We build robot cells that load and unload machine tools, in several plants, and place one yearly order for their arms.
We need a six-axis industrial robot arm that is the same in every cell.

1. Payload: 25 kg at the tool flange. The wrist must hold moments of 52 N m on the fourth and fifth axes and 32 N m on the sixth.
2. Reach: at least 1,400 mm from the base's upright axis to the wrist centre.
3. Travel: base ±150°, forearm roll ±180°, wrist bend ±120°, flange roll ±360°.
4. Top speeds, from the base outwards: 180, 180, 230, 360, 360 and 600°/s.
5. Repeatability: ±0.1 mm at the flange, for loading chucks.
6. Our pedestals have four M16 threads on a 290 mm square. Our grippers fit ISO 9409-1-50-4-M6.
7. Mass: no more than 300 kg, the limit of our hoists.
8. Three shifts, 0 to 45 °C, among oil mist and fine chips. Grease must not drip on the work.
9. The controller is a separate 400 V cabinet. Its leads must unplug at the base. Compressed air, 24 V, one input and one output must come out near the forearm.
10. If power fails, every axis must hold its load. If control fails at full speed and load, the first three axes must be stopped mechanically.
11. Cables that wear out at the wrist must be replaceable without taking the arm apart.
12. Volume: 3,000 arms a year. Price aim: €15,000 each, without controller.

The maker has machining, cylindrical grinding, gear cutting, sheet metal, welding and assembly. Its suppliers cover iron and light-metal foundries, forging, extrusion, plastics, rubber, powder metal, steel hardening, coatings, electronics and catalogue drives. Neither grinding of tooth flanks nor age-hardening of castings is available.

---

**What the load asks of each axis**

The reach target alone doesn't fix the links. A straight arm can't steer its wrist outwards, so 1,400 mm has to be reached with the elbow still bent. I put J2 75 mm ahead of J1, make the lower arm 840 mm long, and set the wrist centre 630 mm out and 215 mm up from the elbow. That reaches 75 + 840 + √(630² + 215²) = 1,581 mm. At 1,400 mm the elbow is still bent by about 57°.

The wrist moment places the load: 52 N m / 245 N = 212 mm from the J5 axis. With the arm straight and level, the load's lever at J2 is 1,506 + 212 = 1,718 mm, which gives 421 N m. I estimate the links beyond J2 at 39, 35, 18 and 5 kg, centred 0.42, 0.96, 1.36 and 1.53 m out. They add about 810 N m. J2 must therefore hold some 1,230 N m, and J3, by the same sum, about 380 N m.

**No balancer, and iron only below the shoulder**

A spring balancer would relieve J2, but it needs two more bearings and room behind the arm. A 15 N m motor through 43/17 × 48 = 121 to 1 gives 1,821 N m before losses. At 77% efficiency that is 1,400 N m, and the reducer is rated at 1,600 N m. The balancer goes.

The price aim and the 300 kg limit settle the castings together. Base and turret are sand-cast in ductile iron, because J2 doesn't lift them. The same lower arm in iron would be nearly 40 kg heavier and load J2 with about 160 N m more, which leaves next to nothing of its 1,400. So lower arm, elbow housing, forearm and wrist housing are sand-cast in A356. Without age-hardening it yields at 90 MPa, and I have to mind every screw head. At J3, twelve M8 screws at 28 kN would press 405 MPa into the casting under bare heads. Washers of 23 mm bring that to 80 MPa. The joint then grips 12 × 28,000 × 0.15 × 0.063 = 3,170 N m, against a drive peak of 1,400 N m. An emergency stop can bring 5 × 600 = 3,000, so the guessed friction of 0.15 has to be measured first.

I considered a forked lower arm. A one-sided arm has both reducer seats in one plane, so they can be bored in one setting, and its hollow takes the cables. It also carries a twist from the sideways offset, 814 N × 0.18 m = 147 N m, which is under 1 MPa of shear in the closed box's 12 mm walls and a few MPa beside the hand hole.

**Drives**

J1 to J3, J5 and J6 have bought cycloidal reducers with their output bearings built in. A spur stage ahead of each sets the ratio, and the reducer divides that stage's play.

| Axis | Ratio | Motor, rated | Drive, rated / peak | Static need | Top speed |
|---|---|---|---|---|---|
| J1 | 126.5 | 15 N m | 980 / 2,450 N m | acceleration only | 210°/s |
| J2 | 121 | 15 N m | 1,400 / 3,500 N m | 1,230 N m | 210°/s |
| J3 | 104 | 7 N m | 560 / 1,400 N m | 380 N m | 265°/s |
| J4 | 72 | 2.4 N m | 110 / 280 N m | 52 N m | 420°/s |
| J5 | 75 | 1.3 N m | 70 / 175 N m | 52 N m | 420°/s |
| J6 | 45 | 1.3 N m | 40 / 100 N m | 32 N m | 720°/s |

J1 lifts nothing, but it swings about 180 kg m² at full reach. Its peak gives at most 2,450 / 180 = 13.6 rad/s², so top speed takes 0.27 s or more. At top speed the motors of J1 to J3 turn at 4,250 to 4,610 rpm of the 5,000 they allow, and the wrist motors at up to 5,400 of 6,000. Rated torque holds only to 3,000 rpm, so top speed is for short moves.

The J1 motor stands beside the axis and drives a centre gear on the reducer's hollow input. That frees the middle for a steel pipe of 52 mm bore, through which the arm's cables rise.

**The wrist, and what passes through J4**

The J5 and J6 motors could sit behind the elbow and drive through nested shafts. Those shafts would fill the roll axis. In the forearm the two motors cost J3 only 1.4 × 9.81 × (0.49 + 0.39) = 12 N m, and the roll axis stays hollow. The price is that their cables must follow J4.

A coaxial reducer at J4 would need a bore large enough for cables and for a screwdriver. I use a slanted motor, a 23 to 73 spur pair and a bought hypoid set of 3 to 68 instead. The ring gear is screwed to the back of a hollow spindle, which runs in a crossed roller bearing, and a tube of 69 mm bore leads from the spindle back through the grease chamber. With 2% lost in the spur pair, the mesh has to pass on 110 / (2.4 × 72 × 0.98) = 65%. I estimate 67 to 72%, so J4 has little to spare.

J5 and J6 are driven by spur trains in one cheek of the fork. The J6 shaft runs through the hollow J5 reducer to a pair of mitre gears. When J5 bends at full speed, the J6 motor must add 70 × 1.5 = 105 rpm, which it can.

**Gears without a tooth grinder**

Hardening moves teeth, and I can't grind them afterwards. Most gears are therefore hobbed last, in 42CrMo4 bar bought at 30 HRC, on ground bores. Of the gears I make, only the J2 and J3 pinions, with 17 teeth each, are case-hardened 16MnCr5. They are small enough to move little in the quench.

Each spur mesh keeps 0.06 module of play. From J2 that is 0.075 / 26.9 / 48 × 1,596 = 0.09 mm at the flange, and from J1 it is 0.06 mm. J4's hypoid is drawn with 0.14 mm along its pinion: with J5 at 90°, that is 0.14 / (22.7 × 11.1) × 2π × 90 = 0.31 mm. Gravity holds J2 against one flank in most poses.

**Stopping a runaway**

At J1, a dog under the turret meets a soft steel bar of 32 mm in the base. At the steel's least yield strength the bar bends fully at 32³ / 6 × 345 / 69 = 27.3 kN, or 5.05 kN m at its 185 mm radius. Links and load bring 180 × 3.67² / 2 = 1,210 J, and the rotor more, so the bar has to yield by about 1,210 / 27,300 = 44 mm, and is then renewed. Whether it can, unbroken and with the dog still on it, isn't shown. The base is ductile so that its post isn't split. Dog and bar meet at ±171°, just outside the ±170° range.

J2 has a like bar with a buffer on the lower arm, which meets lugs on the turret. It hardens from 5 to 8 kN m in 10°, and so takes up 6,500 × 0.175 = 1,140 J. By the masses above, links and load bring 158 × 3.67² / 2 = 1,060 J at full speed and reach, their fall adds 1,230 × 0.175 = 215 J, and the rotor comes on top. The bar therefore needs a longer stroke, and not more force, which the reducer would feel. Going forward, the arm meets the foot or the floor before the bar has bent, so the front lug must catch it sooner, at the cost of some travel, for which the brief sets no figure; how much depends on the pedestals' height. J3 has only a rubber-like ring on a post. At five times the reducer's rated torque the stop sees 5 × 600 / 0.178 = 17 kN. The ring gives 5 mm before steel meets steel: 17,000 N × 0.005 / 2 = 43 J. The loaded forearm carries about 300 J at full speed. The controller has to brake ahead of that stop, and can't if it is what failed. Post and ring must therefore give way to a soft steel bar. If it hardens as J2's does, it averages 17 × 6.5 / 8 = 13.8 kN, and the falling load takes 380 / 0.178 = 2.1 kN of that. It has to yield by at least 300 / 11,700 = 26 mm, and more for the rotor, which costs J3 some travel.

**Other pieces, cables and assembly**

At 3,000 a year, moulds pay for the ABS covers and a die for the aluminium gear cover. The covers have walls of 3 to 3.5 mm and steel sleeves under their screws. Shafts and rings are turned, with seal tracks and the closest fits ground. Brackets and panels are laser-cut.

Cables turn with J1 in loose coils in the base, and twist through rolled throats in the lower arm's two lids. At J4 a 1.3 m coil lies under the rear cap. I estimate that it flexes as on a radius of 21 mm, where 30 is usual, because the barrel has no more room. So I make it a harness of its own, with plugs under that cap.

Turret and J1 reducer go onto the base first, then the lower arm with both its reducers, then the elbow, built on the bench. The forearm and the wrist follow. Grease goes in last, at an inlet of each chamber with its outlet open.

**Check against the brief**

1. Moments at the wrist: met; 110, 70 and 40 N m rated against 52, 52 and 32. Payload at full reach: to be tested, as J2's 1,230 of 1,400 N m rests on estimated masses and losses.
2. Reach: met, 1,581 mm.
3. Travel: met, ±170°, ±200°, ±140° and ±450°.
4. Speeds: the motors turn fast enough, as in the table. Under full load, J2 is to be tested: lifting at full reach and 180°/s takes 1,230 × 3.14 / 0.77 = 5.0 kW, and its motor is rated at 4.7 kW. J5 and J6 likewise take 455 and 490 W of 400. Torque at speed and heat over a cell's cycle have to be worked out first, and a motor that falls short must grow.
5. Repeatability: missed as drawn, by J4's play. The ring gear's shim must take out most of it; then it is to be tested, as the play from J1 and J2 uses up much of the allowance.
6. Interfaces: met. The foot has four 18 mm holes on a 290 mm square. The flange has the ISO pattern.
7. Mass: about 250 kg by estimate; to be weighed.
8. Shifts, mist and grease: missed in part; the rest is to be tested. Lip seals, O-rings and sealant close the gear chambers, but the lower arm's hollow is open to the air, and so, through the cable pipe, is the base with its encoder board. Both need soft seals round the cables, which aren't in the model yet. J2's torque at 45 °C has to be asked of its motor's maker, as ratings usually hold to 40.
9. Supply: met. Plugs are at the base; air and tool lines end on the elbow bracket.
10. Holding: met. J2's brake gives 18 × 121 = 2,180 N m against 1,230, and J3 to J6 give 836, 216, 112 and 67 against 380, 52, 52 and 32. Mechanical stopping: missed at J3, and at J2, whose bar takes up too little both ways and lacks its full stroke going forward. At J1 the bar's bend is to be worked out, then tested. J4 to J6 have no hard stops.
11. Wrist cables: missed in part. They are a separate harness that unplugs under the rear cap, but the plugs at the two wrist motors are reached only with the gear cover, the idlers and the motors' plate taken off. The forearm needs a sealed hatch opposite the gears, through which both motors can be unplugged; it costs some stiffness, and whether fingers reach the plugs, deep beside the motors, has to be tried first. The tight coil needs cables rated for a radius of 21 mm, or a wider barrel; the harness's life on it is then to be tested.
12. Price: not costed; quotes for 3,000 a year are needed before release. Iron below the shoulder, the missing balancer, unground gears and paired motors serve it.

I have yet to draw the new stops of J2 and J3, the forearm's hatch and the soft seals round the cables; the model that follows lacks them. I release no arm until the seals and both stops are in, and tested along with J1's stop, and no forearm pattern without the hatch.

design.py (build123d, millimetres) builds the pieces and their assembly, and ends with product, the parts list, where each made piece names the folder of its shop programs. Its other words: bodies: what moves as one, the first standing still; joins: how the copies of a body hold; joints: a tree, each at 0 in the pose drawn; couples: gears, screws, belts and cables; order: each copy with the way it comes from, and how far; show: about six seconds of the product at work; stands: false if it is held, hung or bolted down; mounted: what a wall, door or bench holds; yearly: how many are made in a year; spec: the ratings, loads, sizes and flows of such a product; drives: what moves each axis; tools: tool points with their payload; harnesses: wires and cables with their ends, holds and runs, cut to length. Part 1 of 5:

FILE: design.py
"""Six-axis industrial robot arm for 25 kg. It faces -x; its near side is -y, and the lower arm stands on its far side."""
import math
from collections import namedtuple
from functools import cache

from build123d import *


# ---------------------------------------------------------------- axes
J2_AHEAD, J2_HEIGHT = 75, 425
LOWER_ARM, ELBOW_OFFSET, FOREARM, WRIST = 840, 215, 630, 90
J2_LEAN, J3_DROP = 17.5, 64.5
J1_TURN, J2_BACK, J2_FORWARD, J3_DOWN, J3_UP, J4_TURN, J5_TURN, J6_TURN = 170, 100, 160, 75, 180, 200, 140, 450  # ranges

# ---------------------------------------------------------------- shop sizes
STOCK, DRAFT, LEAD, PLAY = 3, 1.5, 0.5, 0.04  # machining stock, draft in degrees, lead-in chamfer, play of a pilot
COVER_WALL, COVER_HOLE, DIE_STOCK = 3.5, 7.4, 1
PITCH = {3: 0.5, 4: 0.7, 5: 0.8, 6: 1, 8: 1.25, 10: 1.5, 12: 1.75, 16: 2}
HEAD = {3: 5.5, 4: 7, 5: 8.5, 6: 10, 8: 13, 10: 16, 12: 18, 16: 24}  # ISO 4762
HEX_KEY = {3: 2.5, 4: 3, 5: 4, 6: 5, 8: 6, 10: 8, 12: 10, 16: 14}
CLEAR = {3: 3.4, 4: 4.5, 5: 5.5, 6: 6.6, 8: 9, 10: 11, 12: 13.5, 16: 18}
SINK = {3: 6.5, 4: 8, 5: 10, 6: 11, 8: 14, 10: 17.5, 12: 20, 16: 34}
PLUG_M, PLUG_PITCH, PLUG_LENGTH, NIPPLE_THREAD = 10, 1, 8, 5.5  # DIN 906 grease plug, DIN 71412 nipple
GLAND_M, GLAND_PITCH, GLAND_THREAD, GLAND_HEIGHT, GLAND_FLATS = 32, 1.5, 10, 28, 38  # the finished plugs pass its hole
MAIN_BUNDLE, TURRET_BUNDLE, WRIST_BUNDLE, BUSH_D, BUSH_LENGTH = 16, 12, 10, 25, 16
SQUEEZE, BED_WIDE = 0.2, 1.35  # shares of an O-ring's cord
MARK, MARK_DEEP = 4, 3  # at an axis's zero a gauge blade lies in the notches on both sides of its joint (at J5, a pin in two holes)
DRIVE_PIN, DRIVE_PIN_LONG, DRIVE_PIN_OUT = 6, 20, 9  # one clocks each output joint from J3 on; the torque goes through the grip of the screws

# ---------------------------------------------------------------- motors, reducers, bearings, gears
Key = namedtuple("Key", "wide high long sunk")  # DIN 6885 A
Motor = namedtuple("Motor", "flange plate pilot spigot circle m length cap shaft reach key end_m sockets torque watts fastest brake grams")
# The motors have the usual flanges, a shaft seal, and short shafts made to order. Torque and power are those at the rated speed; the peak is three times that torque.
VOLTS, RATED_RPM = 400, 3000
BIG_MOTOR = Motor(130, 14, 110, 5, 145, 8, 185, 35, 24, 30, Key(8, 7, 20, 4), 6, "radial", 15, 4700, 5000, 18, 11500)
J3_MOTOR = Motor(100, 14, 95, 3, 115, 8, 150, 28, 19, 28, Key(6, 6, 16, 3.5), 5, "axial", 7, 2200, 5000, 8, 5500)
J4_MOTOR = Motor(80, 8, 70, 3, 90, 5, 104, 20, 11, 22, Key(4, 4, 14, 2.5), 4, "axial", 2.4, 750, 6000, 3, 2600)
WRIST_MOTOR = Motor(60, 7, 50, 3, 70, 4, 100, 18, 11, 22, Key(4, 4, 10, 2.5), 4, "rear", 1.3, 400, 6000, 1.5, 1400)
Reducer = namedtuple("Reducer", "case pilot long case_circle case_m case_grip carrier circle m recess pins torque grams")
J1_REDUCER = Reducer(250, 204, 66, 228, 10, 44, 184, 150, 12, 0, 36, 980, 19500)
J2_REDUCER = Reducer(238, 198, 79, 214, 10, 40, 184, 160, 10, 136, 48, 1600, 19000)
J3_REDUCER = Reducer(184, 152, 79, 166, 8, 34, 140, 126, 8, 98, 48, 600, 10000)
CASE_GAP, PILOT_DEEP, CASE_SCREWS, CARRIER_SCREWS, J3_SCREW_STEP = 10, 6, 16, 12, 25
RECESS_DEEP, CRANK_D, CRANK_GEAR = 30, 22, (15, 27)
# Those flanks bear 750 MPa without end, and see 470 at rated torque. The pinions of J2 and J3 see more and are case-hardened; they are so small that the quench moves them by only 0.02.
Gear = namedtuple("Gear", "module teeth low high")  # low and high: where the teeth lie along the piece
J1_PINION, CENTRE_GEAR = Gear(2, 26, 35, 52), Gear(2, 94, 0, 16)
J2_PINION, J2_CRANK = Gear(1.25, 17, 54, 68), Gear(1.25, 43, *CRANK_GEAR)
J3_PINION, J3_CRANK = Gear(1, 17, 50, 64), Gear(1, 37, *CRANK_GEAR)
J4_PINION, J4_WHEEL = Gear(1, 23, 21, 35), Gear(1, 73, 3, 15)
J5_PINION, J6_PINION, IDLER, WRIST_WHEEL = Gear(1.5, 24, 21, 30), Gear(1.5, 24, 33, 42), Gear(1.5, 65, 0, 8), Gear(1.5, 36, 0, 8)
BEVEL, BEVEL_BORE, BEVEL_BACK, BEVEL_PIN = Gear(1.5, 20, 11, 15), 10, 26, 21.5
BACKLASH = 0.03  # modules by which each tooth is thin; a mesh has twice that
# Three starts on a slim pinion give a lead angle of 10.4 degrees: the mesh passes on 72% at a friction of 0.08, and 67% at 0.1. J4's rated torque needs 65%.
HYPOID_TEETH, HYPOID_STARTS, HYPOID_LEAD, HYPOID_CREST, HYPOID_FLANKS, HYPOID_PLAY = 68, 3, 11.1, 0.9, (10, 30), 0.07
HYPOID_TIP, HYPOID_ROOT, HYPOID_HEAD, RING_FACE, RING_THICK = 22, 16.4, (43, 63), (108, 136), 20
HYPOID_RATIO, J5_RATIO, J6_RATIO = HYPOID_TEETH / HYPOID_STARTS, 50, 30
Ring = namedtuple("Ring", "bore outside wide")
SMALL_BEARING, TRUNNION_BEARING, CENTRE_BEARING, FLOAT = Ring(12, 24, 6), Ring(40, 62, 12), Ring(80, 100, 10), 0.5
PINION_BEARING, CUP_WIDE = Ring(25, 47, 15), 11.5  # taper roller 32005, C0 32 kN; a preloaded pair, back to back, takes the hypoid pinion's 7 kN of thrust at peak torque
CIRCLIP_GROOVE, CIRCLIP_SLOT, CIRCLIP_T, CIRCLIP_B, CIRCLIP_LUG, CIRCLIP_HOLE, CIRCLIP_GAP = 25.2, 1.3, 1.2, 2.6, 4.4, 2, 5.2  # DIN 472, for a bore of 24
ROLL_BEARING, ROLL_INNER_CIRCLE, ROLL_OUTER_CIRCLE, ROLL_RACE = Ring(80, 165, 22), 97, 148, 124
PIPE_SEAL, ROLL_SEAL, TAIL_SEAL, TRUNNION_SEAL = Ring(60, 80, 8), Ring(100, 120, 12), Ring(75, 100, 10), Ring(45, 62, 8)
# Cable pipe, tail tube and J4 spindle enter their seals against the lip, each by a lead-in cone for seals to DIN 3760; the spindle's starts from its pilot
CONE_ANGLE, PIPE_CONE_D, TAIL_CONE_D = 25, 56, 70.7
RING_SHIM = Ring(80.4, 114, 0.5)  # picked at assembly, for the hypoid's backlash
HEAVY_WASHER, STOP_WASHER = Ring(8.4, 23, 4), Ring(17, 45, 6)  # DIN 6340
EARTH_WASHERS = {5: Ring(5.3, 10, 0.6), 6: Ring(6.4, 11, 0.7)}

# ---------------------------------------------------------------- hard stops of J1, J2 and J3, but for the arm's buffers
# The controller brakes ahead of its limits. The stops bear the reducers' emergency torque, five times the rated one; after a runaway the bar of J1 or J2, or the buffer ring of J3, is renewed.
# J1: a dog on the turret meets a soft steel bar. It stays straight under the drive's peak, bends at 6 kN m, and so takes up the 1.6 kJ of full speed and reach.
# The base is of ductile iron, so that the bar doesn't split its post.
J1_STOP_R, J1_STOP_ANGLE, POST_R, POST_TOP = 185, 245, 36, 120
STOP_BAR_D, STOP_BAR_SUNK, STOP_BAR_OUT, DOG_D, DOG_SUNK, DOG_OUT = 32, 60, 80, 25, 35, 25
# J2: the buffer sits on a like bar, and meets two lugs cast on the turret. The bar begins to bend at 5 kN m, hardens to 8, and takes up 1.1 kJ in 10 degrees.
# It stands in a steel socket that is pressed through both walls of the arm, and presses on them with 60 MPa at most. Going forward, the arm meets the floor or the base's foot before the bar has bent.
J2_BUFFER, J2_LUGS, J2_LUG_Y = (-10, 150), [(-87, -59, 296), (53, 93, 379)], 98  # a lug: from x, to x, top
J2_BAR_D, J2_BAR_SUNK, J2_BAR_FREE, J2_BAR_LIP = 30, 50, 34, 3
J2_SOCKET_D, J2_SOCKET_COLLAR, J2_SOCKET_FLOOR, J2_SOCKET_LONG, J2_BOSSES = (50, 48), (56, 3), 14, 100, (42, 22)  # pairs: in the near wall, in the far wall; the collar: across, thick
# J3: the arm's other buffer meets a pin on the elbow's bracket, or a lug on the barrel.
J3_PIN_D, J3_PIN_SPIGOT, J3_PIN_OUT = 36, 25, 54
BUFFER_RING, BUFFER_HIGH, BUFFER_SUNK, STRETCH = Ring(36, 50, 19), 26, 14, 1

# ---------------------------------------------------------------- base
FOOT, FOOT_HIGH, ANCHOR_PITCH, PAD, PAD_HIGH = 343, 20, 290, 66, 2
DRUM_R, BASE_CEILING, BASE_TOP, BASE_BACK, BOX_SEAT_TOP, NAME_PAD = 153, 114, 143, 176, 162, 160
NECK_SLOPE = [(102, 107, 149), (170, 62, 151)]  # the shoulders of the neck: level, half width, rear end
J1_SEAT = BASE_TOP - PILOT_DEEP
BOX_WIDE, BOX_HIGH, BOX_DEEP, BOX_MIDDLE, BOX_WALL, PANEL_THICK = 220, 148, 76, 84, 9, 6
POWER_AT, SIGNAL_AT, BATTERY_AT, BOARD_AT, AIR_AT, EARTH_AT = (-66, 2), (-12, 42), (56, 31), (30, -32), (-12, 12), (-36, -52)  # on the panel
BOARD_SIZE, BOARD_HOLES, STANDOFF = (110, 56, 1.6), (101, 47), 8
BAR_X, BAR_Z, BAR_SPAN, BAR_THICK = 95, 32, 140, 8  # clamp bar
PIPE_BORE, PIPE_FLANGE = 52, 92
FLOOR_Z, FLOOR_THICK, FLOOR_OUTLINE = 7, 2, [(0, 0, 152), (142, -74, 27), (142, 74, 27)]  # closes the base from below

# ---------------------------------------------------------------- turret
TURRET_FOOT = J1_SEAT + J1_REDUCER.long
GEAR_Z, CHAMBER_TOP, SHELF, DECK, J1_MOTOR_Z, TURRET_RIM = 214, 234, 250, 257, 266, 288
J1_MOTOR_ANGLE = -60
WALL_NEAR, WALL_FAR = 16, 62
CARRIER_Y = WALL_FAR - PILOT_DEEP
# Sculpted bodies are rows: a level, then the circles (u, v, r) round which the outline is drawn there.
BOWL = [(TURRET_FOOT - STOCK, (36, 14, 93), (0, 10, 120), (-36, 14, 93), (-30, -75, 82), (32, -80, 84)),
        (242, (62, 26, 90), (0, 10, 121), (-86, 26, 90), (-62, -125, 84), (46, -128, 85)),
        (TURRET_RIM, (80, 34, 90), (0, 10, 122), (-128, 34, 90), (-85, -152, 86), (54, -152, 86))]
SCALLOP_R, SCALLOPS = 120, [(-190, -266, 193), (68, -330, 216)]  # the middles of two hollows in the bowl's near corners
TUB = [(238, (85, -22, 26), (-115, -22, 26), (-58, -120, 62), (44, -122, 64)),
       (TURRET_RIM + 2, (128, -16, 24), (-174, -16, 24), (-85, -152, 73), (54, -152, 74))]
TURRET_WALL = [(88, 490, 70), (-78, 420, 128), (-190, 270, 20), (145, 270, 20)]
HOOD = [(-WALL_NEAR, (84, 489, 68), (-66, 420, 123), (-148, 280, 34), (108, 280, 34)),
        (150, (84, 489, 64), (-54, 414, 120), (-139, 287, 32), (97, 287, 32)),
        (222, (80, 489, 62), (-46, 404, 119), (-135, 290, 31), (70, 290, 31))]
HOOD_CROWN, HOOD_PEAK = [(231, 0.985), (238, 0.94), (253, 0.76), (264, 0.53), (269, 0.3)], (-20, 390)
HOOD_EDGE = [(-240, 291), (-130, 291), (-60, 350), (200, 366)]
SIDE_EARS, TOP_EARS = [(-197, 389), (-195, 334), (155, 385)], [(-111, 543), (59, 563)]

# ---------------------------------------------------------------- lower arm, from the J2 axis
ARM_FACE = CARRIER_Y + J2_REDUCER.long
ARM_WALL, ARM_EDGE = 12, 8
ARM_PARTING = ARM_FACE + 2 + ARM_EDGE
# height, front edge, rear edge, outer side, radius of the outer corners
ARM_ROWS = [(0, -114, 116, 238, 40), (86, -98, 130, 238, 42), (175, -70, 136, 235, 44), (262, -47, 140, 231, 44), (360, -33, 143, 227, 44), (454, -30, 141, 224, 44),
            (545, -39, 133, 222, 42), (645, -61, 115, 221, 40), (740, -80, 95, 221, 38), (LOWER_ARM, -88, 88, 221, 36)]
SHOULDER_HUB, ELBOW_HUB = (125, 246), (100, 230)  # radius, outer face
ARM_MOUTH, ARM_LID_D, ARM_LID_CIRCLE, THROAT_D, THROAT_R, THROAT_WAIST = 98, 136, 120, 50, 14, 7.5
J3_BUFFER = (40, 598)
ARM_FITTINGS = [(26, 249), (52, 216)]  # threads for the user's fittings
HATCH_AT, HATCH_REACH, HATCH_MOUTH, HATCH_R, HATCH_THICK = (56, 228, 420), 32, 25, 39, 8  # hand hole for the harness

# ---------------------------------------------------------------- elbow, from the J3 axis
BOSS_R, J3_MOTOR_Y = 116, 20
WEB = [(0, 0, BOSS_R), (-215, 96, 40)]
BARREL_BACK, BARREL_FRONT, FOREARM_START = 114, 268, 292  # along the forearm
BARREL = [(107, BARREL_BACK - 6), (119, 150), (118, 190), (105, 230), (81, BARREL_FRONT + 6)]
BARREL_BORE, GEAR_MOUTH, GEAR_ROOM, BULKHEAD_SEAT, ROLL_SEAT, NOSE_BORE = 192, 168, 180, 153, 236, 134
J3_LUG, J3_LUG_Y = (-152, 2.6 - BARREL_BACK, 206, 250), 128  # meets the buffer when the forearm swings over
SEAL_RING_D, CAP_D, CAP_FLAT, CAP_HIGH, SPINDLE_BORE, SPINDLE_CIRCLE = 162, 214, 98, 20, 73, 58
DOME = [(101, 0), (99, 70), (95, 140), (78, 197), (44, 224), (12, 231)]
DOME_CIRCLE = 217
J4_SLANT, J4_PLANE, HYPOID_OFFSET = 40, 185, -30
J4_LID_FACE, J4_LID_THICK, J4_LID = 126, 20, (-82, 72, -67, 67)
PINION_COLLAR, J4_WHEEL_Z, CARTRIDGE_D, CARTRIDGE_FLANGE, CARTRIDGE_CIRCLE, CARTRIDGE_SEAT, CARTRIDGE_GRIP = 71, 109, 55, 75, 65, 99, 7  # along the hypoid pinion
J4_COVER = [(0, -5, 75, 66, 32), (118, 4, 60, 52, 24), (134, 4, 46, 39, 18)]  # level, middle, half length, half width, corner
J4_COVER_EARS = [(x, y) for x in (-70, 60) for y in (-56, 56)]
ELBOW_GLAND, WRIST_CABLE_HOLE = (-160, 48), (-133, -14)
BRACKET_THICK, J3_STOP, TOOL_SOCKET, TOOL_AIR = 16, (-216, -46), (-278, 88), (-274, 56)
BRACKET = [(-106, -58), (-100, 46), (-131, 46), (-134, 12), (-190, 16), (-208, 86), (-256, 86), (-268, 108), (-298, 104), (-292, 38), (-248, 38), (-228, -6), (-241, -58), (-206, -72), (-166, -48)]
BRACKET_SCREWS = [(-116, 28), (-138, -9), (-220, 69)]

# ---------------------------------------------------------------- forearm and wrist, from the wrist centre
FOREARM_BACK, FOREARM_WALL = FOREARM - FOREARM_START, 7
# distance, half height, half width, fullness
FOREARM_ROWS = [(-74, 68, 76, 2.9), (20, 70, 78, 2.8), (104, 72, 79, 2.6), (190, 75, 80, 2.4), (275, 78, 80, 2.2), (FOREARM_BACK + 6, 75, 75, 2)]
FORK_R, SLOT_R, SLOT_HALF = 70, 99, 48  # the fork in which the wrist swings
OVAL_R, OVAL_REACH, OVAL_FLOOR = 41, 17, -57
CASE_R, CASE_INNER_R, CASE_LONG, CASE_FLOOR, CASE_RIM, CASE_TOP = 66, 57, 250, 62, 78, 122  # gear case on the far cheek
PLATE_THICK, LOWER_GEARS, UPPER_GEARS, SPACER_BORE = 16, 83, 96, 12.2
PLATE_TOP = CASE_FLOOR + PLATE_THICK
WRIST_HALF, WRIST_R, WRIST_NOSE, WRIST_WALL, J5_SEAT = 45, 46, 62, 30, 43
J5_CASE, J5_FLANGE, J5_FLANGE_THICK, J5_CASE_CIRCLE, J5_CARRIER, J5_CIRCLE, J5_M, J5_WHEEL_CIRCLE = 88, 112, 12, 100, 70, 48, 6, 35
J5_TOP = CASE_FLOOR + J5_FLANGE_THICK
J6_CASE, J6_BACK, J6_PLATE, J6_CARRIER, J6_FACE, J6_CIRCLE = 70, 34, (122, 88, 12), 56, 77, 44
TOOL_D, TOOL_CIRCLE, TOOL_RECESS, TOOL_PIN = 63, 50, 31.5, 6  # ISO 9409-1-50-4-M6

# ---------------------------------------------------------------- frames
UP, DOWN, FAR, NEAR, AFT, FORE = (0, 0, 1), (0, 0, -1), (0, 1, 0), (0, -1, 0), (1, 0, 0), (-1, 0, 0)
FLIP = Rot(180, 0, 0)
ON_FLOOR = (Align.CENTER, Align.CENTER, Align.MIN)


def frame(at, out, x=None):
    """A place whose z points out of the face."""
    return Location(Plane(origin=at, x_dir=x or (FAR if abs(out[0]) > 0.9 else AFT), z_dir=out))


def lift(z):
    return Pos(0, 0, z)


def spin(angle):
    return Rot(0, 0, angle)


def polar(r, angle):
    return r * math.cos(math.radians(angle)), r * math.sin(math.radians(angle))


def circle_of(place, d, count, start=0):
    return [place * Pos(*polar(d / 2, start + 360 * k / count)) for k in range(count)]


def spots(place, points):
    return [place * Pos(*point) for point in points]


def corners(long, wide):
    return [(long / 2, wide / 2), (-long / 2, wide / 2), (-long / 2, -wide / 2), (long / 2, -wide / 2)]


def seat(bearing):
    """The bore for an outer ring that is pressed in, M6."""
    return bearing.outside - 0.01


def sliding_seat(bearing):
    """The bore for an outer ring that is pushed in by hand, G7."""
    return bearing.outside + 0.03


def floating_seat(bearing):
    """The bore in which an outer ring finds its own place endwise, H6."""
    return bearing.outside + 0.01


def journal(bearing):
    """The shaft for an inner ring that is pressed on, k5."""
    return bearing.bore + 0.01


def sliding_journal(bearing):
    """The shaft for an inner ring that is clamped endwise, g6."""
    return bearing.bore - 0.01


def cord_for(bore):
    return 1.5 if bore < 100 else 2


def squeezed(cord):
    return cord * (1 - SQUEEZE)


def centres(a, b):
    return a.module * (a.teeth + b.teeth) / 2


def meshed(phase, driver, driven, toward):
    """The angle at which a gear stands, so that its gaps take its driver's teeth."""
    return toward + 180 + (180 - (phase - toward) * driver.teeth) / driven.teeth


SHOULDER = Pos(-J2_AHEAD, 0, J2_HEIGHT)
ARM = SHOULDER * Rot(0, J2_LEAN, 0)
ELBOW = ARM * lift(LOWER_ARM) * Rot(0, -J3_DROP, 0)
HAND = ELBOW * Pos(-FOREARM, 0, ELBOW_OFFSET)
SIDE = frame((0, 0, 0), FAR)  # along J2, J3 and J5
NOSE = frame((0, 0, 0), FORE, UP)  # along J6
ROLL = lift(ELBOW_OFFSET) * NOSE  # along J4
SLANT = Pos(-J4_PLANE, 0, ELBOW_OFFSET) * Rot(J4_SLANT, 0, 0) * frame((0, 0, 0), NEAR, UP)  # along the J4 motor
BOX = frame((BASE_BACK, 0, BOX_MIDDLE), AFT)
PANEL = BOX * lift(BOX_DEEP)


# ---------------------------------------------------------------- outlines and lofts
def outline(circles):
    """The face inside a band laid anticlockwise round circles (u, v, r)."""
    pairs = list(zip(circles, [*circles[1:], circles[0]]))
    normals = [math.degrees(math.atan2(b[1] - a[1], b[0] - a[0]) - math.acos((a[2] - b[2]) / math.dist(a[:2], b[:2]))) for a, b in pairs]
    edges = []
    for k, (a, b) in enumerate(pairs):
        sweep_angle = (normals[k] - normals[k - 1]) % 360
        arc = [Vector(a[:2]) + Vector(polar(a[2], normals[k - 1] + sweep_angle * t)) for t in (0, 0.5, 1)]
        edges += [Edge.make_three_point_arc(*arc), Edge.make_line(arc[2], Vector(b[:2]) + Vector(polar(b[2], normals[k])))]
    return Face(Wire(edges))


def rounded_box(u0, u1, v0, v1, r):
    return [(u1 - r, v1 - r, r), (u0 + r, v1 - r, r), (u0 + r, v0 + r, r), (u1 - r, v0 + r, r)]


def eased(rows, count):
    """Rows of numbers at even steps, on curves that pass through the given rows and never overshoot them."""
    steps = [math.hypot(b[0] - a[0], max(abs(v - u) for u, v in zip(a[1:], b[1:]))) for a, b in zip(rows, rows[1:])]
    rates = [[(v - u) / h for u, v in zip(a, b)] for a, b, h in zip(rows, rows[1:], steps)]
    slopes = [rates[0], *([2 * p * q / (p + q) if p * q > 0 else 0 for p, q in zip(a, b)] for a, b in zip(rates, rates[1:])), rates[-1]]
    out = []
    for i in range(count):
        s, k = i * sum(steps) / (count - 1), 0
        while k < len(steps) - 1 and s > steps[k]:
            s, k = s - steps[k], k + 1
        t, h = s / steps[k], steps[k]
        out.append([(1 + 2 * t) * (1 - t) ** 2 * a + t * (1 - t) ** 2 * h * p + t * t * (3 - 2 * t) * b + t * t * (t - 1) * h * q
                    for a, b, p, q in zip(rows[k], rows[k + 1], slopes[k], slopes[k + 1])])
    return out


def smooth(rows, count):
    flat = eased([[row[0], *(v for circle in row[1:] for v in circle)] for row in rows], count)
    return [(row[0], *zip(row[1::3], row[2::3], row[3::3])) for row in flat]


def hollowed(rows, wall):
    """The rows of the room in a cup that is open at its first row."""
    girth = [outline(row[1:]).outer_wire().length / math.tau for row in rows]
    out = []
    for k, row in enumerate(rows):
        a, b = max(k - 1, 0), min(k + 1, len(rows) - 1)
        lean = math.atan2(girth[a] - girth[b], rows[b][0] - rows[a][0])
        out.append((row[0] - wall * math.sin(lean) - (k == 0), *((u, v, r - wall * math.cos(lean)) for u, v, r in row[1:])))
    return out


def lofted(rows, plane=Plane.XY, ruled=False):
    with BuildPart() as body:
        loft([plane.offset(row[0]) * outline(row[1:]) for row in rows], ruled=ruled)
    return body.part


def drafted(circles, start, end, plane=Plane.XY, draft=DRAFT):
    """An outline that narrows by its draft from one level to the other."""
    less = abs(end - start) * math.tan(math.radians(draft))
    return lofted([(start, *circles), (end, *((u, v, r - less) for u, v, r in circles))], plane, ruled=True)


def plate_of(circles, thick):
    with BuildPart() as plate:
        extrude(outline(circles), thick, dir=UP)
    return plate.part


def revolved(points, radii=()):
    """A profile (r, z) turned about z; radii are (number of the corner, radius)."""
    with BuildPart() as body:
        with BuildSketch(Plane.XZ) as section:
            with BuildLine():
                Polyline(*points, close=True)
            make_face()
            for corner, radius in radii:
                fillet(section.vertices().sort_by_distance(points[corner])[0], radius)
        revolve(axis=Axis.Z)
    return body.part


def boss(d, start, end):
    return revolved([(0, start), (d / 2, start), (d / 2 - abs(end - start) * math.tan(math.radians(2 * DRAFT)), end), (0, end)])


def end_drafts(low, high, half):
    """A block along z, whose two ends lean in from a parting at y = 0."""
    less = half * math.tan(math.radians(1.2))
    with BuildPart() as block:
        with BuildSketch(Plane.YZ):
            Polygon((0, low), (half, low + less), (half, high - less), (0, high), (-half, high - less), (-half, low + less), align=None)
        extrude(amount=half, both=True)
    return block.part


def shell_of(skin, room):
    with BuildPart() as shell:
        add(skin)
        add(room, mode=Mode.SUBTRACT)
    return shell.part


# ---------------------------------------------------------------- turned profiles and teeth
# Steps are (diameter, where it ends); a groove in the bore is (diameter, from, to); a lead-in cone on the outside is (its least diameter, where that lies).
Profile = namedtuple("Profile", "start outside inside groove cone", defaults=[(), None, None])


def flank(start, steps, way, lead, cone=None):
    """The points (r, z) along the outside (way 1) or the bore (way -1), with a lead-in on each edge that stands out."""
    points = []
    for k, (d, end) in enumerate(steps):
        for z, beside, along in ((start, k - 1, 1), (end, k + 1, -1)):
            edge = lead and d and (beside in (-1, len(steps)) or way * (d - steps[beside][0]) > 2 * lead)
            tip, long = d / 2 - way * lead, lead
            if cone and z == cone[1]:
                tip, long = cone[0] / 2, (d - cone[0]) / 2 / math.tan(math.radians(CONE_ANGLE))
            points += [(tip, z), (d / 2, z + along * long)][::along] if edge else [(d / 2, z)]
        start = end
    return list(dict.fromkeys(points))


def turned(profile, lead=0.3):
    outside = flank(profile.start, profile.outside, 1, lead, profile.cone)
    inside = flank(profile.start, profile.inside or [(0, profile.outside[-1][1])], -1, lead)
    body = revolved(outside + inside[::-1])
    if not profile.groove:
        return body
    d, low, high = profile.groove
    return shell_of(body, revolved([(0, low), (d / 2, low), (d / 2, high), (0, high)]))


def tip_d(gear):
    return gear.module * (gear.teeth + 2)


def tooth_outline(gear):
    """Involute teeth of 20 degrees; the first lies on +x."""
    pitch = gear.module * gear.teeth / 2
    base, root, tip = pitch * math.cos(math.radians(20)), pitch - 1.25 * gear.module, pitch + 1.1 * gear.module

    def involute(r):
        return math.tan(math.acos(min(base / r, 1))) - math.acos(min(base / r, 1))

    def half(r):
        return math.degrees(gear.module * (math.pi / 2 - BACKLASH) / (2 * pitch) + involute(pitch) - involute(r))

    radii = [max(base, root) + (tip - max(base, root)) * t for t in (0, 0.15, 0.4, 0.7, 1)]
    edges, step = [], 360 / gear.teeth
    for k in range(gear.teeth):
        for way in (-1, 1):
            edges.append(Edge.make_spline([Vector(polar(r, k * step + way * half(r))) for r in radii]))
            if base > root:
                edges.append(Edge.make_line(*(polar(r, k * step + way * half(r)) for r in (root, base))))
        edges.append(Edge.make_line(polar(tip, k * step - half(tip)), polar(tip, k * step + half(tip))))
        edges.append(Edge.make_three_point_arc(*(polar(root, k * step + a) for a in (half(root), step / 2, step - half(root)))))
    return Face(Wire(edges))


def hobbed(blank, gear):
    gaps = Face(Wire.make_circle(tip_d(gear) / 2 + 2), [tooth_outline(gear).outer_wire()])
    with BuildPart() as wheel:
        add(blank)
        extrude(lift(gear.low) * gaps, gear.high - gear.low, dir=UP, mode=Mode.SUBTRACT)
    return wheel.part


def keyway_top(bore, key):
    return bore / 2 + key.high - key.sunk + 0.3


def keyed(hub, bore, key, low, high):
    with BuildPart() as part:
        add(hub)
        with Locations(lift(low)):
            Box(keyway_top(bore, key), key.wide, high - low, align=(Align.MIN, Align.CENTER, Align.MIN), mode=Mode.SUBTRACT)
    return part.part


def key_bed(shaft, key, z):
    return frame((shaft / 2 - key.sunk, 0, z), AFT, UP)


# ---------------------------------------------------------------- machined features
Cut = namedtuple("Cut", "kind places size low high more", defaults=[None])  # from low to high along each place's z


def faced(place, d, high=2 * STOCK):
    return [Cut("face", [place], d, 0, high)]


def bored(place, d, deep, fit=True):
    """A bore under a face; one that fits has a lead-in."""
    return [Cut("seat" if fit else "bore", [place], d, -deep, 0)]


def o_ring_bed(place, bore):
    """A step in a face, in which the mating face squeezes an O-ring of that bore."""
    return bored(place, round(bore + 2 * BED_WIDE * cord_for(bore), 1), squeezed(cord_for(bore)), False)


def sealed_seat(place, d, deep):
    bed = squeezed(cord_for(d))
    return o_ring_bed(place, d) + bored(place * lift(-bed), d, deep - bed)


def pocket(place, circles, low, high):
    return [Cut("pocket", [place], circles, low, high)]


def drilled(places, d, deep):
    return [Cut("drill", places, d, -deep, 0)]


def reamed(places, d, deep):
    return [Cut("ream", places, d, -deep, 0)]


def tapped(places, m, deep, pitch=None):
    return [Cut("tap", places, m, -deep, 0, pitch or PITCH[m])]


def spot_faced(places, d, high):
    return [Cut("sink", places, d, 0, high)]


def screw_holes(heads, m, grip, sunk=0):
    return (spot_faced(heads, SINK[m], sunk) if sunk else []) + drilled(heads, CLEAR[m], grip + 1)


def dowel_seats(first, second):
    """Under a plate: a hole for one dowel, and for the other a slot that points at it."""
    toward = math.degrees(math.atan2(first[1] - second[1], first[0] - second[0]))
    return reamed([Pos(*first) * FLIP], 5, 9) + pocket(Pos(*second) * spin(toward) * FLIP, [(-1, 0, 2.5), (1, 0, 2.5)], -9, 0)


def grease_way(place, long):
    return tapped([place], PLUG_M, PLUG_LENGTH + 2, PLUG_PITCH) + drilled([place], 8, long)


def plug_hole(place, long):
    return spot_faced([place], 18, 16) + grease_way(place, long)


def zero_mark(face, inner, outer, high=0):
    """A notch along a face's x, from one radius out to another."""
    return pocket(face, [(inner + MARK / 2, 0, MARK / 2), (outer, 0, MARK / 2)], -MARK_DEEP, high)


def pin_seat(face):
    return reamed([face], DRIVE_PIN - 0.02, DRIVE_PIN_LONG - DRIVE_PIN_OUT + 0.5)


def pin_hole(face):
    """In the part that comes onto the face."""
    return reamed([face * FLIP], DRIVE_PIN + 0.02, DRIVE_PIN_OUT + 0.5)


def pin_slot(face):
    """For a pin far from the axis: the slot points to the axis, so that pin and pilot don't fight."""
    return pocket(face * FLIP, [(u, 0, (DRIVE_PIN + PLAY) / 2) for u in (-1, 1)], -DRIVE_PIN_OUT - 0.5, 0)


def under(places, deep):
    return [place * lift(-deep) for place in places]


def core_hole(cut):
    """Diameter and end of the drilled hole under a thread or a reamed hole."""
    if cut.kind == "tap":
        return round(cut.size - cut.more, 2), cut.low - 2 * cut.more
    return (round(cut.size - 0.2, 1), cut.low - 1) if cut.kind == "ream" else (cut.size, cut.low)


def cutter(cut):
    if cut.kind == "pocket":
        return Solid.extrude(lift(cut.low) * outline(cut.size), (0, 0, cut.high - cut.low))
    r = cut.size / 2
    if cut.kind == "seat":
        return revolved([(0, cut.low), (r, cut.low), (r, -LEAD), (r + LEAD, 0), (0, 0)])
    if cut.kind in ("face", "bore", "fit", "sink"):
        return revolved([(0, cut.low), (r, cut.low), (r, cut.high), (0, cut.high)])
    d, end = core_hole(cut)
    step = [(d / 2, cut.low), (r, cut.low)] if d < cut.size else []
    return revolved([(0, end - d / 2 * math.tan(math.radians(20))), (d / 2, end), *step, (r, 0), (0, 0)])


def machined(blank, cuts):
    with BuildPart() as part:
        add(blank)
        add([place * tool for cut, tool in zip(cuts, map(cutter, cuts)) for place in cut.places], mode=Mode.SUBTRACT)
    return part.part


def motor_holes(motor, place):
    """The mouths of a motor's four tapped holes; the motor's shaft points along the place's z."""
    return circle_of(place * FLIP, motor.circle, 4, 45)


def carrier_thread(reducer):
    """Mouths, size and depth of the tapped holes in a carrier."""
    return flipped(carrier_holes(reducer, lift(0))), reducer.m, min(2 * reducer.m, 20)


def carrier_holes(reducer, place):
    """Those of J3 stand in threes, between the motor's screws."""
    if reducer is J3_REDUCER:
        return [at for k in (-1, 0, 1) for at in circle_of(place, reducer.circle, CARRIER_SCREWS // 3, k * J3_SCREW_STEP)]
    return circle_of(place, reducer.circle, CARRIER_SCREWS)


def case_holes(reducer, place):
    """J1 has a gap in its ring where the pinion comes down."""
    if reducer is J1_REDUCER:
        return circle_of(place, reducer.case_circle, CASE_SCREWS, J1_MOTOR_ANGLE + 180 / CASE_SCREWS)[1:-1]
    return circle_of(place, reducer.case_circle, CASE_SCREWS)


def flipped(places):
    return [place * FLIP for place in places]


def clip_screw(clip, bundle):
    return clip * Pos(bundle / 2 + 9, 0)


# ================================================================ base
# Castings are drawn without the small fillets that the patternmaker adds
# Those in A356 are left as cast, as the furnace has no T6 cycle for them; they yield at 90 MPa, so steel spreads the load of the J3 and J5 carrier screws and of the J2 stop
ANCHORS = spots(lift(FOOT_HIGH - 2), corners(ANCHOR_PITCH, ANCHOR_PITCH))  # for M16
J1_CARRIER_HEADS = flipped(carrier_holes(J1_REDUCER, lift(BASE_CEILING)))
PIPE_HOLES = circle_of(FLIP, 78, 4, 45)
BAR_HOLES = [(0, -BAR_SPAN / 2), (0, BAR_SPAN / 2)]
BAR_CLIPS = {TURRET_BUNDLE: Pos(0, -16, BAR_THICK) * spin(-90), MAIN_BUNDLE: Pos(0, 16, BAR_THICK) * spin(90)}
BOX_HOLES = corners(176, 104)
BOX_WINDOW, BOX_MOUTH = rounded_box(-80, 80, -56, 24, 14), rounded_box(-80, 80, -56, 56, 14)
PANEL_HOLES = [*corners(BOX_WIDE - 50, BOX_HIGH - BOX_WALL - 2), *corners(BOX_WIDE - BOX_WALL - 2, 70)]
NAME_PLATE = Pos(-8, -NAME_PAD, 10) * Rot(-DRAFT, 0, 0) * frame((0, 0, 58), NEAR)  # on a pad that stays as cast
NAME_HOLES = corners(88, 52)
J1_POST = Pos(*polar(-J1_STOP_R, J1_STOP_ANGLE), POST_TOP)
POST_SCREW = J1_POST * frame((0, POST_R + 2, -STOP_BAR_SUNK / 2), FAR)
SITE_EARTH, BOND = Pos(164, 90, BOX_SEAT_TOP - 2), BOX * Pos(-40, 40)
EYE_BOLTS = [Pos(x, way * y, z) for x, y, z in ((-152, 100, FOOT_HIGH - 2), (154, 50, BOX_SEAT_TOP - 2)) for way in (-1, 1)]  # threads for four M10, to lift the robot by
SITE_DOWELS = spots(FLIP, corners(240, 310)[::2])  # for two pins of 10 in the site's plate
FLOOR, FLOOR_HOLES = lift(FLOOR_Z) * FLIP, [*(polar(146.5, a) for a in range(60, 301, 48)), (164, -60), (164, 60)]
INDEX_X = 24
PIPE_PILOT, CEILING = PIPE_SEAL.bore + 2, lift(BASE_CEILING) * FLIP
PADS = corners(FOOT - PAD - 2, FOOT - PAD - 2)
BASE_CUTS = ([cut for at in spots(FLIP, PADS) for cut in faced(at, 1.5 * PAD, STOCK)] + faced(CEILING, 176, STOCK) + o_ring_bed(CEILING, PIPE_PILOT)
             + pocket(FLOOR, [(u, v, r + 1) for u, v, r in FLOOR_OUTLINE], 0, FLOOR_Z) + tapped(spots(FLOOR, FLOOR_HOLES), 4, 8) + reamed(SITE_DOWELS, 10, 12)
             + screw_holes(J1_CARRIER_HEADS, J1_REDUCER.m, J1_SEAT - BASE_CEILING) + tapped([lift(BASE_CEILING) * at for at in PIPE_HOLES], 5, 12)
             + spot_faced(spots(Pos(BAR_X, 0, BAR_Z) * FLIP, BAR_HOLES), 36, 4 * STOCK) + tapped(spots(Pos(BAR_X, 0, BAR_Z) * FLIP, BAR_HOLES), 6, 14)
             + faced(lift(BASE_TOP), 262) + bored(lift(BASE_TOP), J1_REDUCER.carrier, PILOT_DEEP) + sealed_seat(lift(J1_SEAT), PIPE_PILOT, J1_SEAT - BASE_CEILING + 1)
             + screw_holes(ANCHORS, 16, FOOT_HIGH + STOCK, 3) + spot_faced([J1_POST], 44, 4) + bored(J1_POST, STOP_BAR_D + PLAY, STOP_BAR_SUNK) + spot_faced([SITE_EARTH], 18, 4) + tapped([SITE_EARTH], 6, 12)
             + spot_faced(EYE_BOLTS, 27, 4) + zero_mark(Pos(INDEX_X, 0, BASE_TOP - 3) * spin(-90), 127, DRUM_R, 4)
             + pocket(BOX, rounded_box(-135, 135, -105, 100, 42), 0, 2 * STOCK) + pocket(BOX, BOX_WINDOW, -26, 0) + tapped(spots(BOX, BOX_HOLES), 6, 14) + tapped([BOND], 5, 10))
BASE_JIG_CUTS = tapped(spots(NAME_PLATE, NAME_HOLES), 4, 8) + tapped([POST_SCREW], 8, 27) + tapped(EYE_BOLTS, 10, 22)


@cache
def base_forms():
    """The casting's skin, and the room that its core leaves."""
    drum = revolved([(0, 10), (DRUM_R + 2, 10), (DRUM_R - 2, BASE_TOP - 5), (129, BASE_TOP - 2), (127, BASE_TOP + STOCK), (0, BASE_TOP + STOCK)], [(2, 16)])
    room = revolved([(0, PAD_HIGH), (DRUM_R - 13, PAD_HIGH), (DRUM_R - 17, BASE_CEILING + 4), (92, BASE_CEILING + 4), (86, BASE_CEILING - STOCK), (0, BASE_CEILING - STOCK)], [(2, 10)])
    blocks = [drafted(rounded_box(-FOOT / 2, FOOT / 2, -FOOT / 2, FOOT / 2, 24), PAD_HIGH, FOOT_HIGH),
              *(drafted(rounded_box(x - PAD / 2, x + PAD / 2, y - PAD / 2, y + PAD / 2, 23), PAD_HIGH, -STOCK, draft=5) for x, y in PADS),
              Pos(*polar(-J1_STOP_R, J1_STOP_ANGLE)) * revolved([(0, PAD_HIGH), (POST_R + 3, PAD_HIGH), (POST_R, POST_TOP + 2), (0, POST_TOP + 2)], [(2, 6)]),
              drafted([(*polar(-J1_STOP_R, J1_STOP_ANGLE), POST_R - 2), (*polar(55 - DRUM_R, J1_STOP_ANGLE), 52)], 10, POST_TOP - 8),  # web of the post
              drafted(rounded_box(-68, 52, -NAME_PAD, -120, 10), 10, 108)]
    gussets = [lofted([(FOOT_HIGH - 2, *rounded_box(20, 166, y - 14, y + 14, 6)), (BASE_TOP - 16, *rounded_box(24, 66, y - 11, y + 11, 4))], ruled=True) for y in (-112, 112)]
    passage = drafted(rounded_box(60, BASE_BACK - 18, -90, 90, 16), PAD_HIGH, BASE_CEILING + 2, draft=2)
    post = boss(38, BASE_CEILING + 8, BAR_Z - STOCK)
    with BuildPart() as neck:
        add(drafted(rounded_box(40, 160, -106, 106, 12), 10, BASE_TOP - 8))
        add(drafted(rounded_box(131, BASE_BACK + 5.5, -114, 114, 10), PAD_HIGH, BOX_SEAT_TOP, draft=1.1))  # seat of the box
        for way in (-1, 1):
            add(lofted([(z, *rounded_box(0, end, *sorted((way * half, way * FOOT / 2)), 10)) for z, half, end in NECK_SLOPE], ruled=True), mode=Mode.SUBTRACT)
    with BuildPart() as hollow:
        add([room, passage])
        add(revolved([(0, BASE_CEILING - STOCK), (86, BASE_CEILING - STOCK), (92, BASE_CEILING + 4), (0, BASE_CEILING + 4)]), mode=Mode.SUBTRACT)
        with Locations(*spots(Pos(BAR_X, 0), BAR_HOLES)):
            add(post, mode=Mode.SUBTRACT)
    with BuildPart() as skin:
        add([drum, neck.part, *blocks, *gussets])
        with Locations(*spots(lift(PAD_HIGH), corners(140, FOOT)[2:])):  # notches for the fixture
            Cone(7, 8, FOOT_HIGH, align=ON_FLOOR, mode=Mode.SUBTRACT)
    return skin.part, hollow.part


def make_base():
    return machined(shell_of(*base_forms()), BASE_CUTS + BASE_JIG_CUTS)


BOX_ALL = rounded_box(-BOX_WIDE / 2 - 15, BOX_WIDE / 2 + 15, -BOX_HIGH / 2 - 15, BOX_HIGH / 2 + 15, 42)
CONNECTOR_BOX_CUTS = (pocket(FLIP, BOX_ALL, 0, STOCK) + pocket(lift(BOX_DEEP), BOX_ALL, 0, STOCK) + pocket(lift(0), BOX_MOUTH, -1, BOX_WALL + 1)
                      + screw_holes(spots(lift(BOX_WALL - 1), BOX_HOLES), 6, BOX_WALL, 6) + tapped(spots(lift(BOX_DEEP), PANEL_HOLES), 5, 12))


@cache
def connector_box_forms():
    u, v = BOX_WIDE / 2, BOX_HIGH / 2
    with BuildPart() as room:
        add(drafted(rounded_box(-u + 11, u - 11, -v + 11, v - 11, 8), BOX_DEEP + STOCK, BOX_WALL + 1))
        fillet(room.edges().group_by(Axis.Z)[0], 3)
    return drafted(rounded_box(-u, u, -v, v, 14), BOX_DEEP + STOCK, -STOCK, draft=1.1), room.part


def make_connector_box():
    return machined(shell_of(*connector_box_forms()), CONNECTOR_BOX_CUTS)


POWER_HOLES, SIGNAL_HOLES, BATTERY_HOLES = corners(32, 103), corners(22.6, 22.6), [(-35, 0), (35, 0)]  # bulkhead housing size 16 B, M23 flange of 28
PANEL_FACE = lift(PANEL_THICK)
CONNECTOR_PANEL_CUTS = (tapped(spots(PANEL_FACE * Pos(*POWER_AT), POWER_HOLES) + spots(PANEL_FACE * Pos(*BATTERY_AT), BATTERY_HOLES), 4, PANEL_THICK + 2)
                        + tapped(spots(PANEL_FACE * Pos(*SIGNAL_AT), SIGNAL_HOLES) + spots(PANEL_FACE * Pos(*BOARD_AT), corners(*BOARD_HOLES)), 3, PANEL_THICK + 2)
                        + tapped([PANEL_FACE * Pos(*EARTH_AT)], 5, PANEL_THICK + 2) + tapped([PANEL_FACE * Pos(*AIR_AT)], 12, PANEL_THICK + 2, 1))


def make_connector_panel():
    with BuildPart() as panel:
        with BuildSketch():
            RectangleRounded(BOX_WIDE, BOX_HIGH, 14)
            with Locations(*PANEL_HOLES):
                Circle(CLEAR[5] / 2, mode=Mode.SUBTRACT)
            with Locations(POWER_AT):
                RectangleRounded(35, 86, 3, mode=Mode.SUBTRACT)
            with Locations(SIGNAL_AT):
                Circle(10.5, mode=Mode.SUBTRACT)
            with Locations(BATTERY_AT):
                RectangleRounded(59, 59, 12, mode=Mode.SUBTRACT)
        extrude(amount=PANEL_THICK)
    return machined(panel.part, CONNECTOR_PANEL_CUTS)


STOP_BAR = Profile(-STOP_BAR_SUNK, [(STOP_BAR_D - PLAY, STOP_BAR_OUT)])


def make_j1_stop_bar():
    return turned(STOP_BAR)


def make_floor_plate():
    with BuildPart() as plate:
        extrude(outline(FLOOR_OUTLINE), FLOOR_THICK, dir=UP)
        with Locations(*FLOOR_HOLES):
            Hole(CLEAR[4] / 2)
    return plate.part


NAME_THICK = 2


def make_rating_plate():
    with BuildPart() as plate:
        with BuildSketch():
            RectangleRounded(102, 66, 5)
            with Locations(*NAME_HOLES):
                Circle(CLEAR[4] / 2, mode=Mode.SUBTRACT)
        extrude(amount=NAME_THICK)
    return plate.part


CLAMP_BAR_CUTS = tapped([clip_screw(clip, bundle) for bundle, clip in BAR_CLIPS.items()], 6, BAR_THICK + 2)


def make_clamp_bar():
    with BuildPart() as bar:
        with BuildSketch():
            SlotCenterToCenter(BAR_SPAN, 24, rotation=90)
            with Locations(*BAR_HOLES):
                Circle(CLEAR[6] / 2, mode=Mode.SUBTRACT)
        extrude(amount=BAR_THICK)
    return machined(bar.part, CLAMP_BAR_CUTS)


def make_encoder_board():
    with BuildPart() as board:
        with BuildSketch():
            Rectangle(*BOARD_SIZE[:2])
            with Locations(*corners(*BOARD_HOLES)):
                Circle(1.6, mode=Mode.SUBTRACT)
        extrude(amount=BOARD_SIZE[2])
    return board.part


PIPE_LONG, PIPE_COLLAR = DECK - 2 - BASE_CEILING, 7
CABLE_PIPE = Profile(-PIPE_COLLAR, [(PIPE_FLANGE, 0), (PIPE_PILOT - PLAY, 16), (PIPE_SEAL.bore, PIPE_LONG)], [(PIPE_BORE, PIPE_LONG)], cone=(PIPE_CONE_D, PIPE_LONG))
CABLE_PIPE_CUTS = screw_holes(under(PIPE_HOLES, -PIPE_COLLAR), 5, PIPE_COLLAR)


def make_cable_pipe():
    return machined(turned(CABLE_PIPE), CABLE_PIPE_CUTS)


# ================================================================ turret
J1_MOTOR_AT = frame((*polar(centres(J1_PINION, CENTRE_GEAR), J1_MOTOR_ANGLE), J1_MOTOR_Z), DOWN)
J2_MOTOR_AT = SHOULDER * SIDE * lift(WALL_NEAR)

J2_CARRIER_HEADS = flipped(carrier_holes(J2_REDUCER, SHOULDER * SIDE * lift(CARRIER_Y - 25)))
J1_STOP = frame((*polar(J1_STOP_R, J1_STOP_ANGLE), TURRET_FOOT), DOWN)
TURRET_CLIPS = {TURRET_BUNDLE: Pos(-66, -22, 280) * spin(-80), MAIN_BUNDLE: Pos(-36, 92, 275) * Rot(-25, 0, 0) * spin(30)}
HOOD_HOLES = [frame((x, WALL_NEAR, z), NEAR) for x, z in SIDE_EARS + TOP_EARS]
INDEX_AT, INDEX_HOLES, INDEX_SIZE = frame((INDEX_X, -142, TURRET_FOOT), DOWN), [(-24, 0), (24, 0)], (78, 22, 20, 2)
# Each grease chamber is filled at an inlet, with its outlet open on the other side of the gears; the ways pass midway between the screws
J1_INLET, J1_OUTLET, J2_INLET = Pos(-40, -76, DECK - 2), frame((28, 124, 222), FAR), Pos(-J2_AHEAD - 20, 43, 544)
J2_SEAT = SHOULDER * SIDE * lift(CARRIER_Y)
FITTING_HOLE = frame((4, -218, 258), NEAR)
TURRET_UNDER = lift(TURRET_FOOT) * FLIP
TURRET_CUTS = (pocket(TURRET_UNDER, rounded_box(-150, 150, -150, 210, 60), 0, STOCK) + sealed_seat(TURRET_UNDER, J1_REDUCER.pilot, PILOT_DEEP + 2)
               + bored(TURRET_UNDER, tip_d(CENTRE_GEAR) + 6, CHAMBER_TOP - TURRET_FOOT, False)
               + bored(lift(CHAMBER_TOP) * FLIP, sliding_seat(CENTRE_BEARING), CENTRE_BEARING.wide + 1)
               + bored(lift(CHAMBER_TOP + 11) * FLIP, PIPE_SEAL.outside, PIPE_SEAL.wide) + bored(lift(CHAMBER_TOP + 19) * FLIP, PIPE_SEAL.bore + 4, 5, False)
               + tapped(flipped(case_holes(J1_REDUCER, lift(TURRET_FOOT))), J1_REDUCER.case_m, 19)
               + bored(J1_STOP, DOG_D, DOG_SUNK) + tapped(spots(INDEX_AT, INDEX_HOLES), 5, 12)
               + pocket(J1_MOTOR_AT * FLIP, rounded_box(-68, 68, -68, 68, 22), 0, 24) + sealed_seat(J1_MOTOR_AT * FLIP, BIG_MOTOR.pilot, 6)
               + bored(J1_MOTOR_AT * lift(6) * FLIP, tip_d(J1_PINION) + 6, J1_PINION.high - 3, False) + tapped(motor_holes(BIG_MOTOR, J1_MOTOR_AT), BIG_MOTOR.m, 14)
               + faced(TURRET_CLIPS[TURRET_BUNDLE] * Pos(8, 0), 54) + tapped([clip_screw(TURRET_CLIPS[TURRET_BUNDLE], TURRET_BUNDLE)], 6, 13) + plug_hole(J1_INLET, 24) + plug_hole(J2_INLET, 72)
               + faced(SHOULDER * SIDE * lift(WALL_FAR), J2_REDUCER.case + 6, 10) + bored(SHOULDER * SIDE * lift(WALL_FAR), J2_REDUCER.carrier, PILOT_DEEP)
               + o_ring_bed(J2_SEAT, J2_REDUCER.recess + 2) + bored(J2_SEAT, BIG_MOTOR.pilot, CARRIER_Y - WALL_NEAR + 6) + plug_hole(J1_OUTLET, 34)
               + zero_mark(SHOULDER * SIDE * lift(WALL_FAR) * spin(180), J2_REDUCER.case / 2, 134, 10)
               + pocket(frame((0, WALL_NEAR, 0), NEAR), rounded_box(-255, 210, TURRET_RIM + 1, 600, 42), 0, 7) + o_ring_bed(J2_MOTOR_AT * FLIP, BIG_MOTOR.pilot)
               + screw_holes(J2_CARRIER_HEADS, J2_REDUCER.m, 25, 15) + tapped(motor_holes(BIG_MOTOR, J2_MOTOR_AT), BIG_MOTOR.m, 14) + tapped(HOOD_HOLES, 5, 11)
               + spot_faced([FITTING_HOLE], 20, 14) + tapped([FITTING_HOLE], 12, 24)
               + faced(TURRET_CLIPS[MAIN_BUNDLE] * Pos(8, 0), 56, 24) + tapped([clip_screw(TURRET_CLIPS[MAIN_BUNDLE], MAIN_BUNDLE)], 6, 13))


@cache
def turret_forms():
    """The casting's skin, and the room that its core leaves."""
    motor, clips = J1_MOTOR_AT.position, [(clip * Pos(8, 0)).position for clip in TURRET_CLIPS.values()]
    with BuildPart() as wall:
        extrude(Plane.XZ * outline(TURRET_WALL), 80, dir=FAR)
        with BuildSketch(Plane.YZ):  # both faces lean in
            Polygon((WALL_NEAR - 7, TURRET_RIM), (WALL_FAR + 7, TURRET_RIM), (WALL_FAR + 2, 562), (WALL_NEAR - 2, 562), align=None)
        extrude(amount=250, both=True, mode=Mode.INTERSECT)
    lugs = [lofted([(z, *rounded_box(front + less, rear - less, WALL_FAR - 4 + less, y - less, 8 - less))
                    for z, y, less in ((238, J2_LUG_Y, 0), (TURRET_RIM, J2_LUG_Y, 0), (top, J2_LUG_Y, 0.02 * (top - TURRET_RIM)))], ruled=True) for front, rear, top in J2_LUGS]
    with BuildPart() as skin:
        add([lofted(smooth(BOWL, 7)), wall.part, J1_STOP * boss(DOG_D + 32, -40, STOCK - 0.5), *lugs])
        add([drafted(rounded_box(x - 10, x + 10, WALL_NEAR - 2.2, WALL_NEAR + 18, 3), z - 14, z + 8, draft=1.1) for x, z in TOP_EARS])
        add(boss(tip_d(CENTRE_GEAR), TURRET_FOOT - 5, CHAMBER_TOP - STOCK), mode=Mode.SUBTRACT)
        with Locations(*SCALLOPS):
            Sphere(SCALLOP_R, mode=Mode.SUBTRACT)
    with BuildPart() as room:
        add(lofted(TUB, ruled=True))
        add(boss(256, 230, DECK), mode=Mode.SUBTRACT)
        add(drafted(rounded_box(motor.X - 67, motor.X + 90, motor.Y - 67, motor.Y + 67, 22), 230, J1_MOTOR_Z + STOCK), mode=Mode.SUBTRACT)
        with BuildSketch(Plane.YZ):  # shelf under the shoulder
            Polygon((WALL_FAR + 8, SHELF), (150, SHELF), (150, TURRET_RIM), (WALL_FAR + 7, TURRET_RIM), align=None)
        extrude(amount=250, both=True)
        add([*lugs, J1_STOP * FLIP * boss(DOG_D + 32, 20, DOG_SUNK + 12)], mode=Mode.SUBTRACT)
        for clip in clips:
            add(Pos(clip.X, clip.Y) * boss(46, SHELF - 5, 282), mode=Mode.SUBTRACT)
        add(SHOULDER * SIDE * boss(BIG_MOTOR.pilot - 6, 80, 0))
        add(drafted(rounded_box(-44, 44, DECK - 1, 320, 14), -WALL_FAR - 9, -WALL_NEAR + 14, Plane.XZ, 0.5))  # cable way
    return skin.part, room.part


def make_turret():
    return machined(shell_of(*turret_forms()), TURRET_CUTS)


def make_index_plate():
    wide, foot, high, thick = INDEX_SIZE
    with BuildPart() as plate:
        with BuildSketch(Plane.YZ) as section:
            Polygon((-foot / 2, 0), (foot / 2, 0), (foot / 2, thick), (thick - foot / 2, thick), (thick - foot / 2, high), (-foot / 2, high), align=None)
            fillet(section.vertices().sort_by_distance((-foot / 2, 0))[0], 2 * thick)
            fillet(section.vertices().sort_by_distance((thick - foot / 2, thick))[0], thick)
        extrude(amount=wide / 2, both=True)
        with Locations(*INDEX_HOLES):
            Hole(CLEAR[5] / 2)
        with Locations(lift(high)):
            Box(MARK, 2 * foot, 2 * MARK_DEEP, mode=Mode.SUBTRACT)
    return plate.part


J1_DOG = Profile(-DOG_SUNK, [(DOG_D + 0.04, DOG_OUT)])


def make_j1_dog():
    return turned(J1_DOG)


CENTRE_BORE, CENTRE_CIRCLE = 70, 114
CENTRE_BLANK = Profile(0, [(tip_d(CENTRE_GEAR), CENTRE_GEAR.high), (CENTRE_BEARING.bore + 6, CHAMBER_TOP - GEAR_Z), (journal(CENTRE_BEARING), CHAMBER_TOP - GEAR_Z + 9)], [(CENTRE_BORE, CHAMBER_TOP - GEAR_Z + 9)])
CENTRE_HEADS = circle_of(lift(9), CENTRE_CIRCLE, 6)
CENTRE_GEAR_CUTS = screw_holes(CENTRE_HEADS, 6, 9, 7)


def make_centre_gear():
    return machined(hobbed(turned(CENTRE_BLANK), CENTRE_GEAR), CENTRE_GEAR_CUTS)


# Each pinion is a cup on its motor's shaft: keyed, and drawn against the shaft's end by one screw. z counts from the motor's flange.
Pinion = namedtuple("Pinion", "motor gear hub seat screw hardened", defaults=[False])
PINIONS = {"J1": Pinion(BIG_MOTOR, J1_PINION, 40, 44, 25), "J2": Pinion(BIG_MOTOR, J2_PINION, 40, 68, 50, True), "J3": Pinion(J3_MOTOR, J3_PINION, 32, 64, 45, True),
           "J4": Pinion(J4_MOTOR, J4_PINION, 20, 30, 16), "J5": Pinion(WRIST_MOTOR, J5_PINION, 20, 26, 12), "J6": Pinion(WRIST_MOTOR, J6_PINION, 20, 26, 12)}


def pinion_blank(pinion):
    motor, gear = pinion.motor, pinion.gear
    root = gear.module * (gear.teeth - 2.5)
    stem = [(pinion.hub, gear.low)] if pinion.hub < root else [(pinion.hub, motor.reach + 4), (math.floor(root), gear.low)]  # a neck under the roots frees the teeth at their inner end
    sink = [(SINK[motor.end_m], gear.high)] if pinion.seat < gear.high else []
    relief = math.ceil(4 * math.hypot(keyway_top(motor.shaft, motor.key), motor.key.wide / 2)) / 2, motor.reach - 3, motor.reach  # keyway and grinding wheel run out in it
    return Profile(motor.reach - motor.key.long - 3, [*stem, (tip_d(gear), gear.high)], [(motor.shaft, motor.reach), (CLEAR[motor.end_m], pinion.seat), *sink], relief)


def motor_pinion(pinion):
    return keyed(hobbed(turned(pinion_blank(pinion)), pinion.gear), pinion.motor.shaft, pinion.motor.key, 0, pinion.motor.reach - 2)


def make_j1_pinion():
    return motor_pinion(PINIONS["J1"])


def make_j2_pinion():
    return motor_pinion(PINIONS["J2"])


def make_j3_pinion():
    return motor_pinion(PINIONS["J3"])


def make_j4_pinion():
    return motor_pinion(PINIONS["J4"])


def make_j5_pinion():
    return motor_pinion(PINIONS["J5"])


def make_j6_pinion():
    return motor_pinion(PINIONS["J6"])
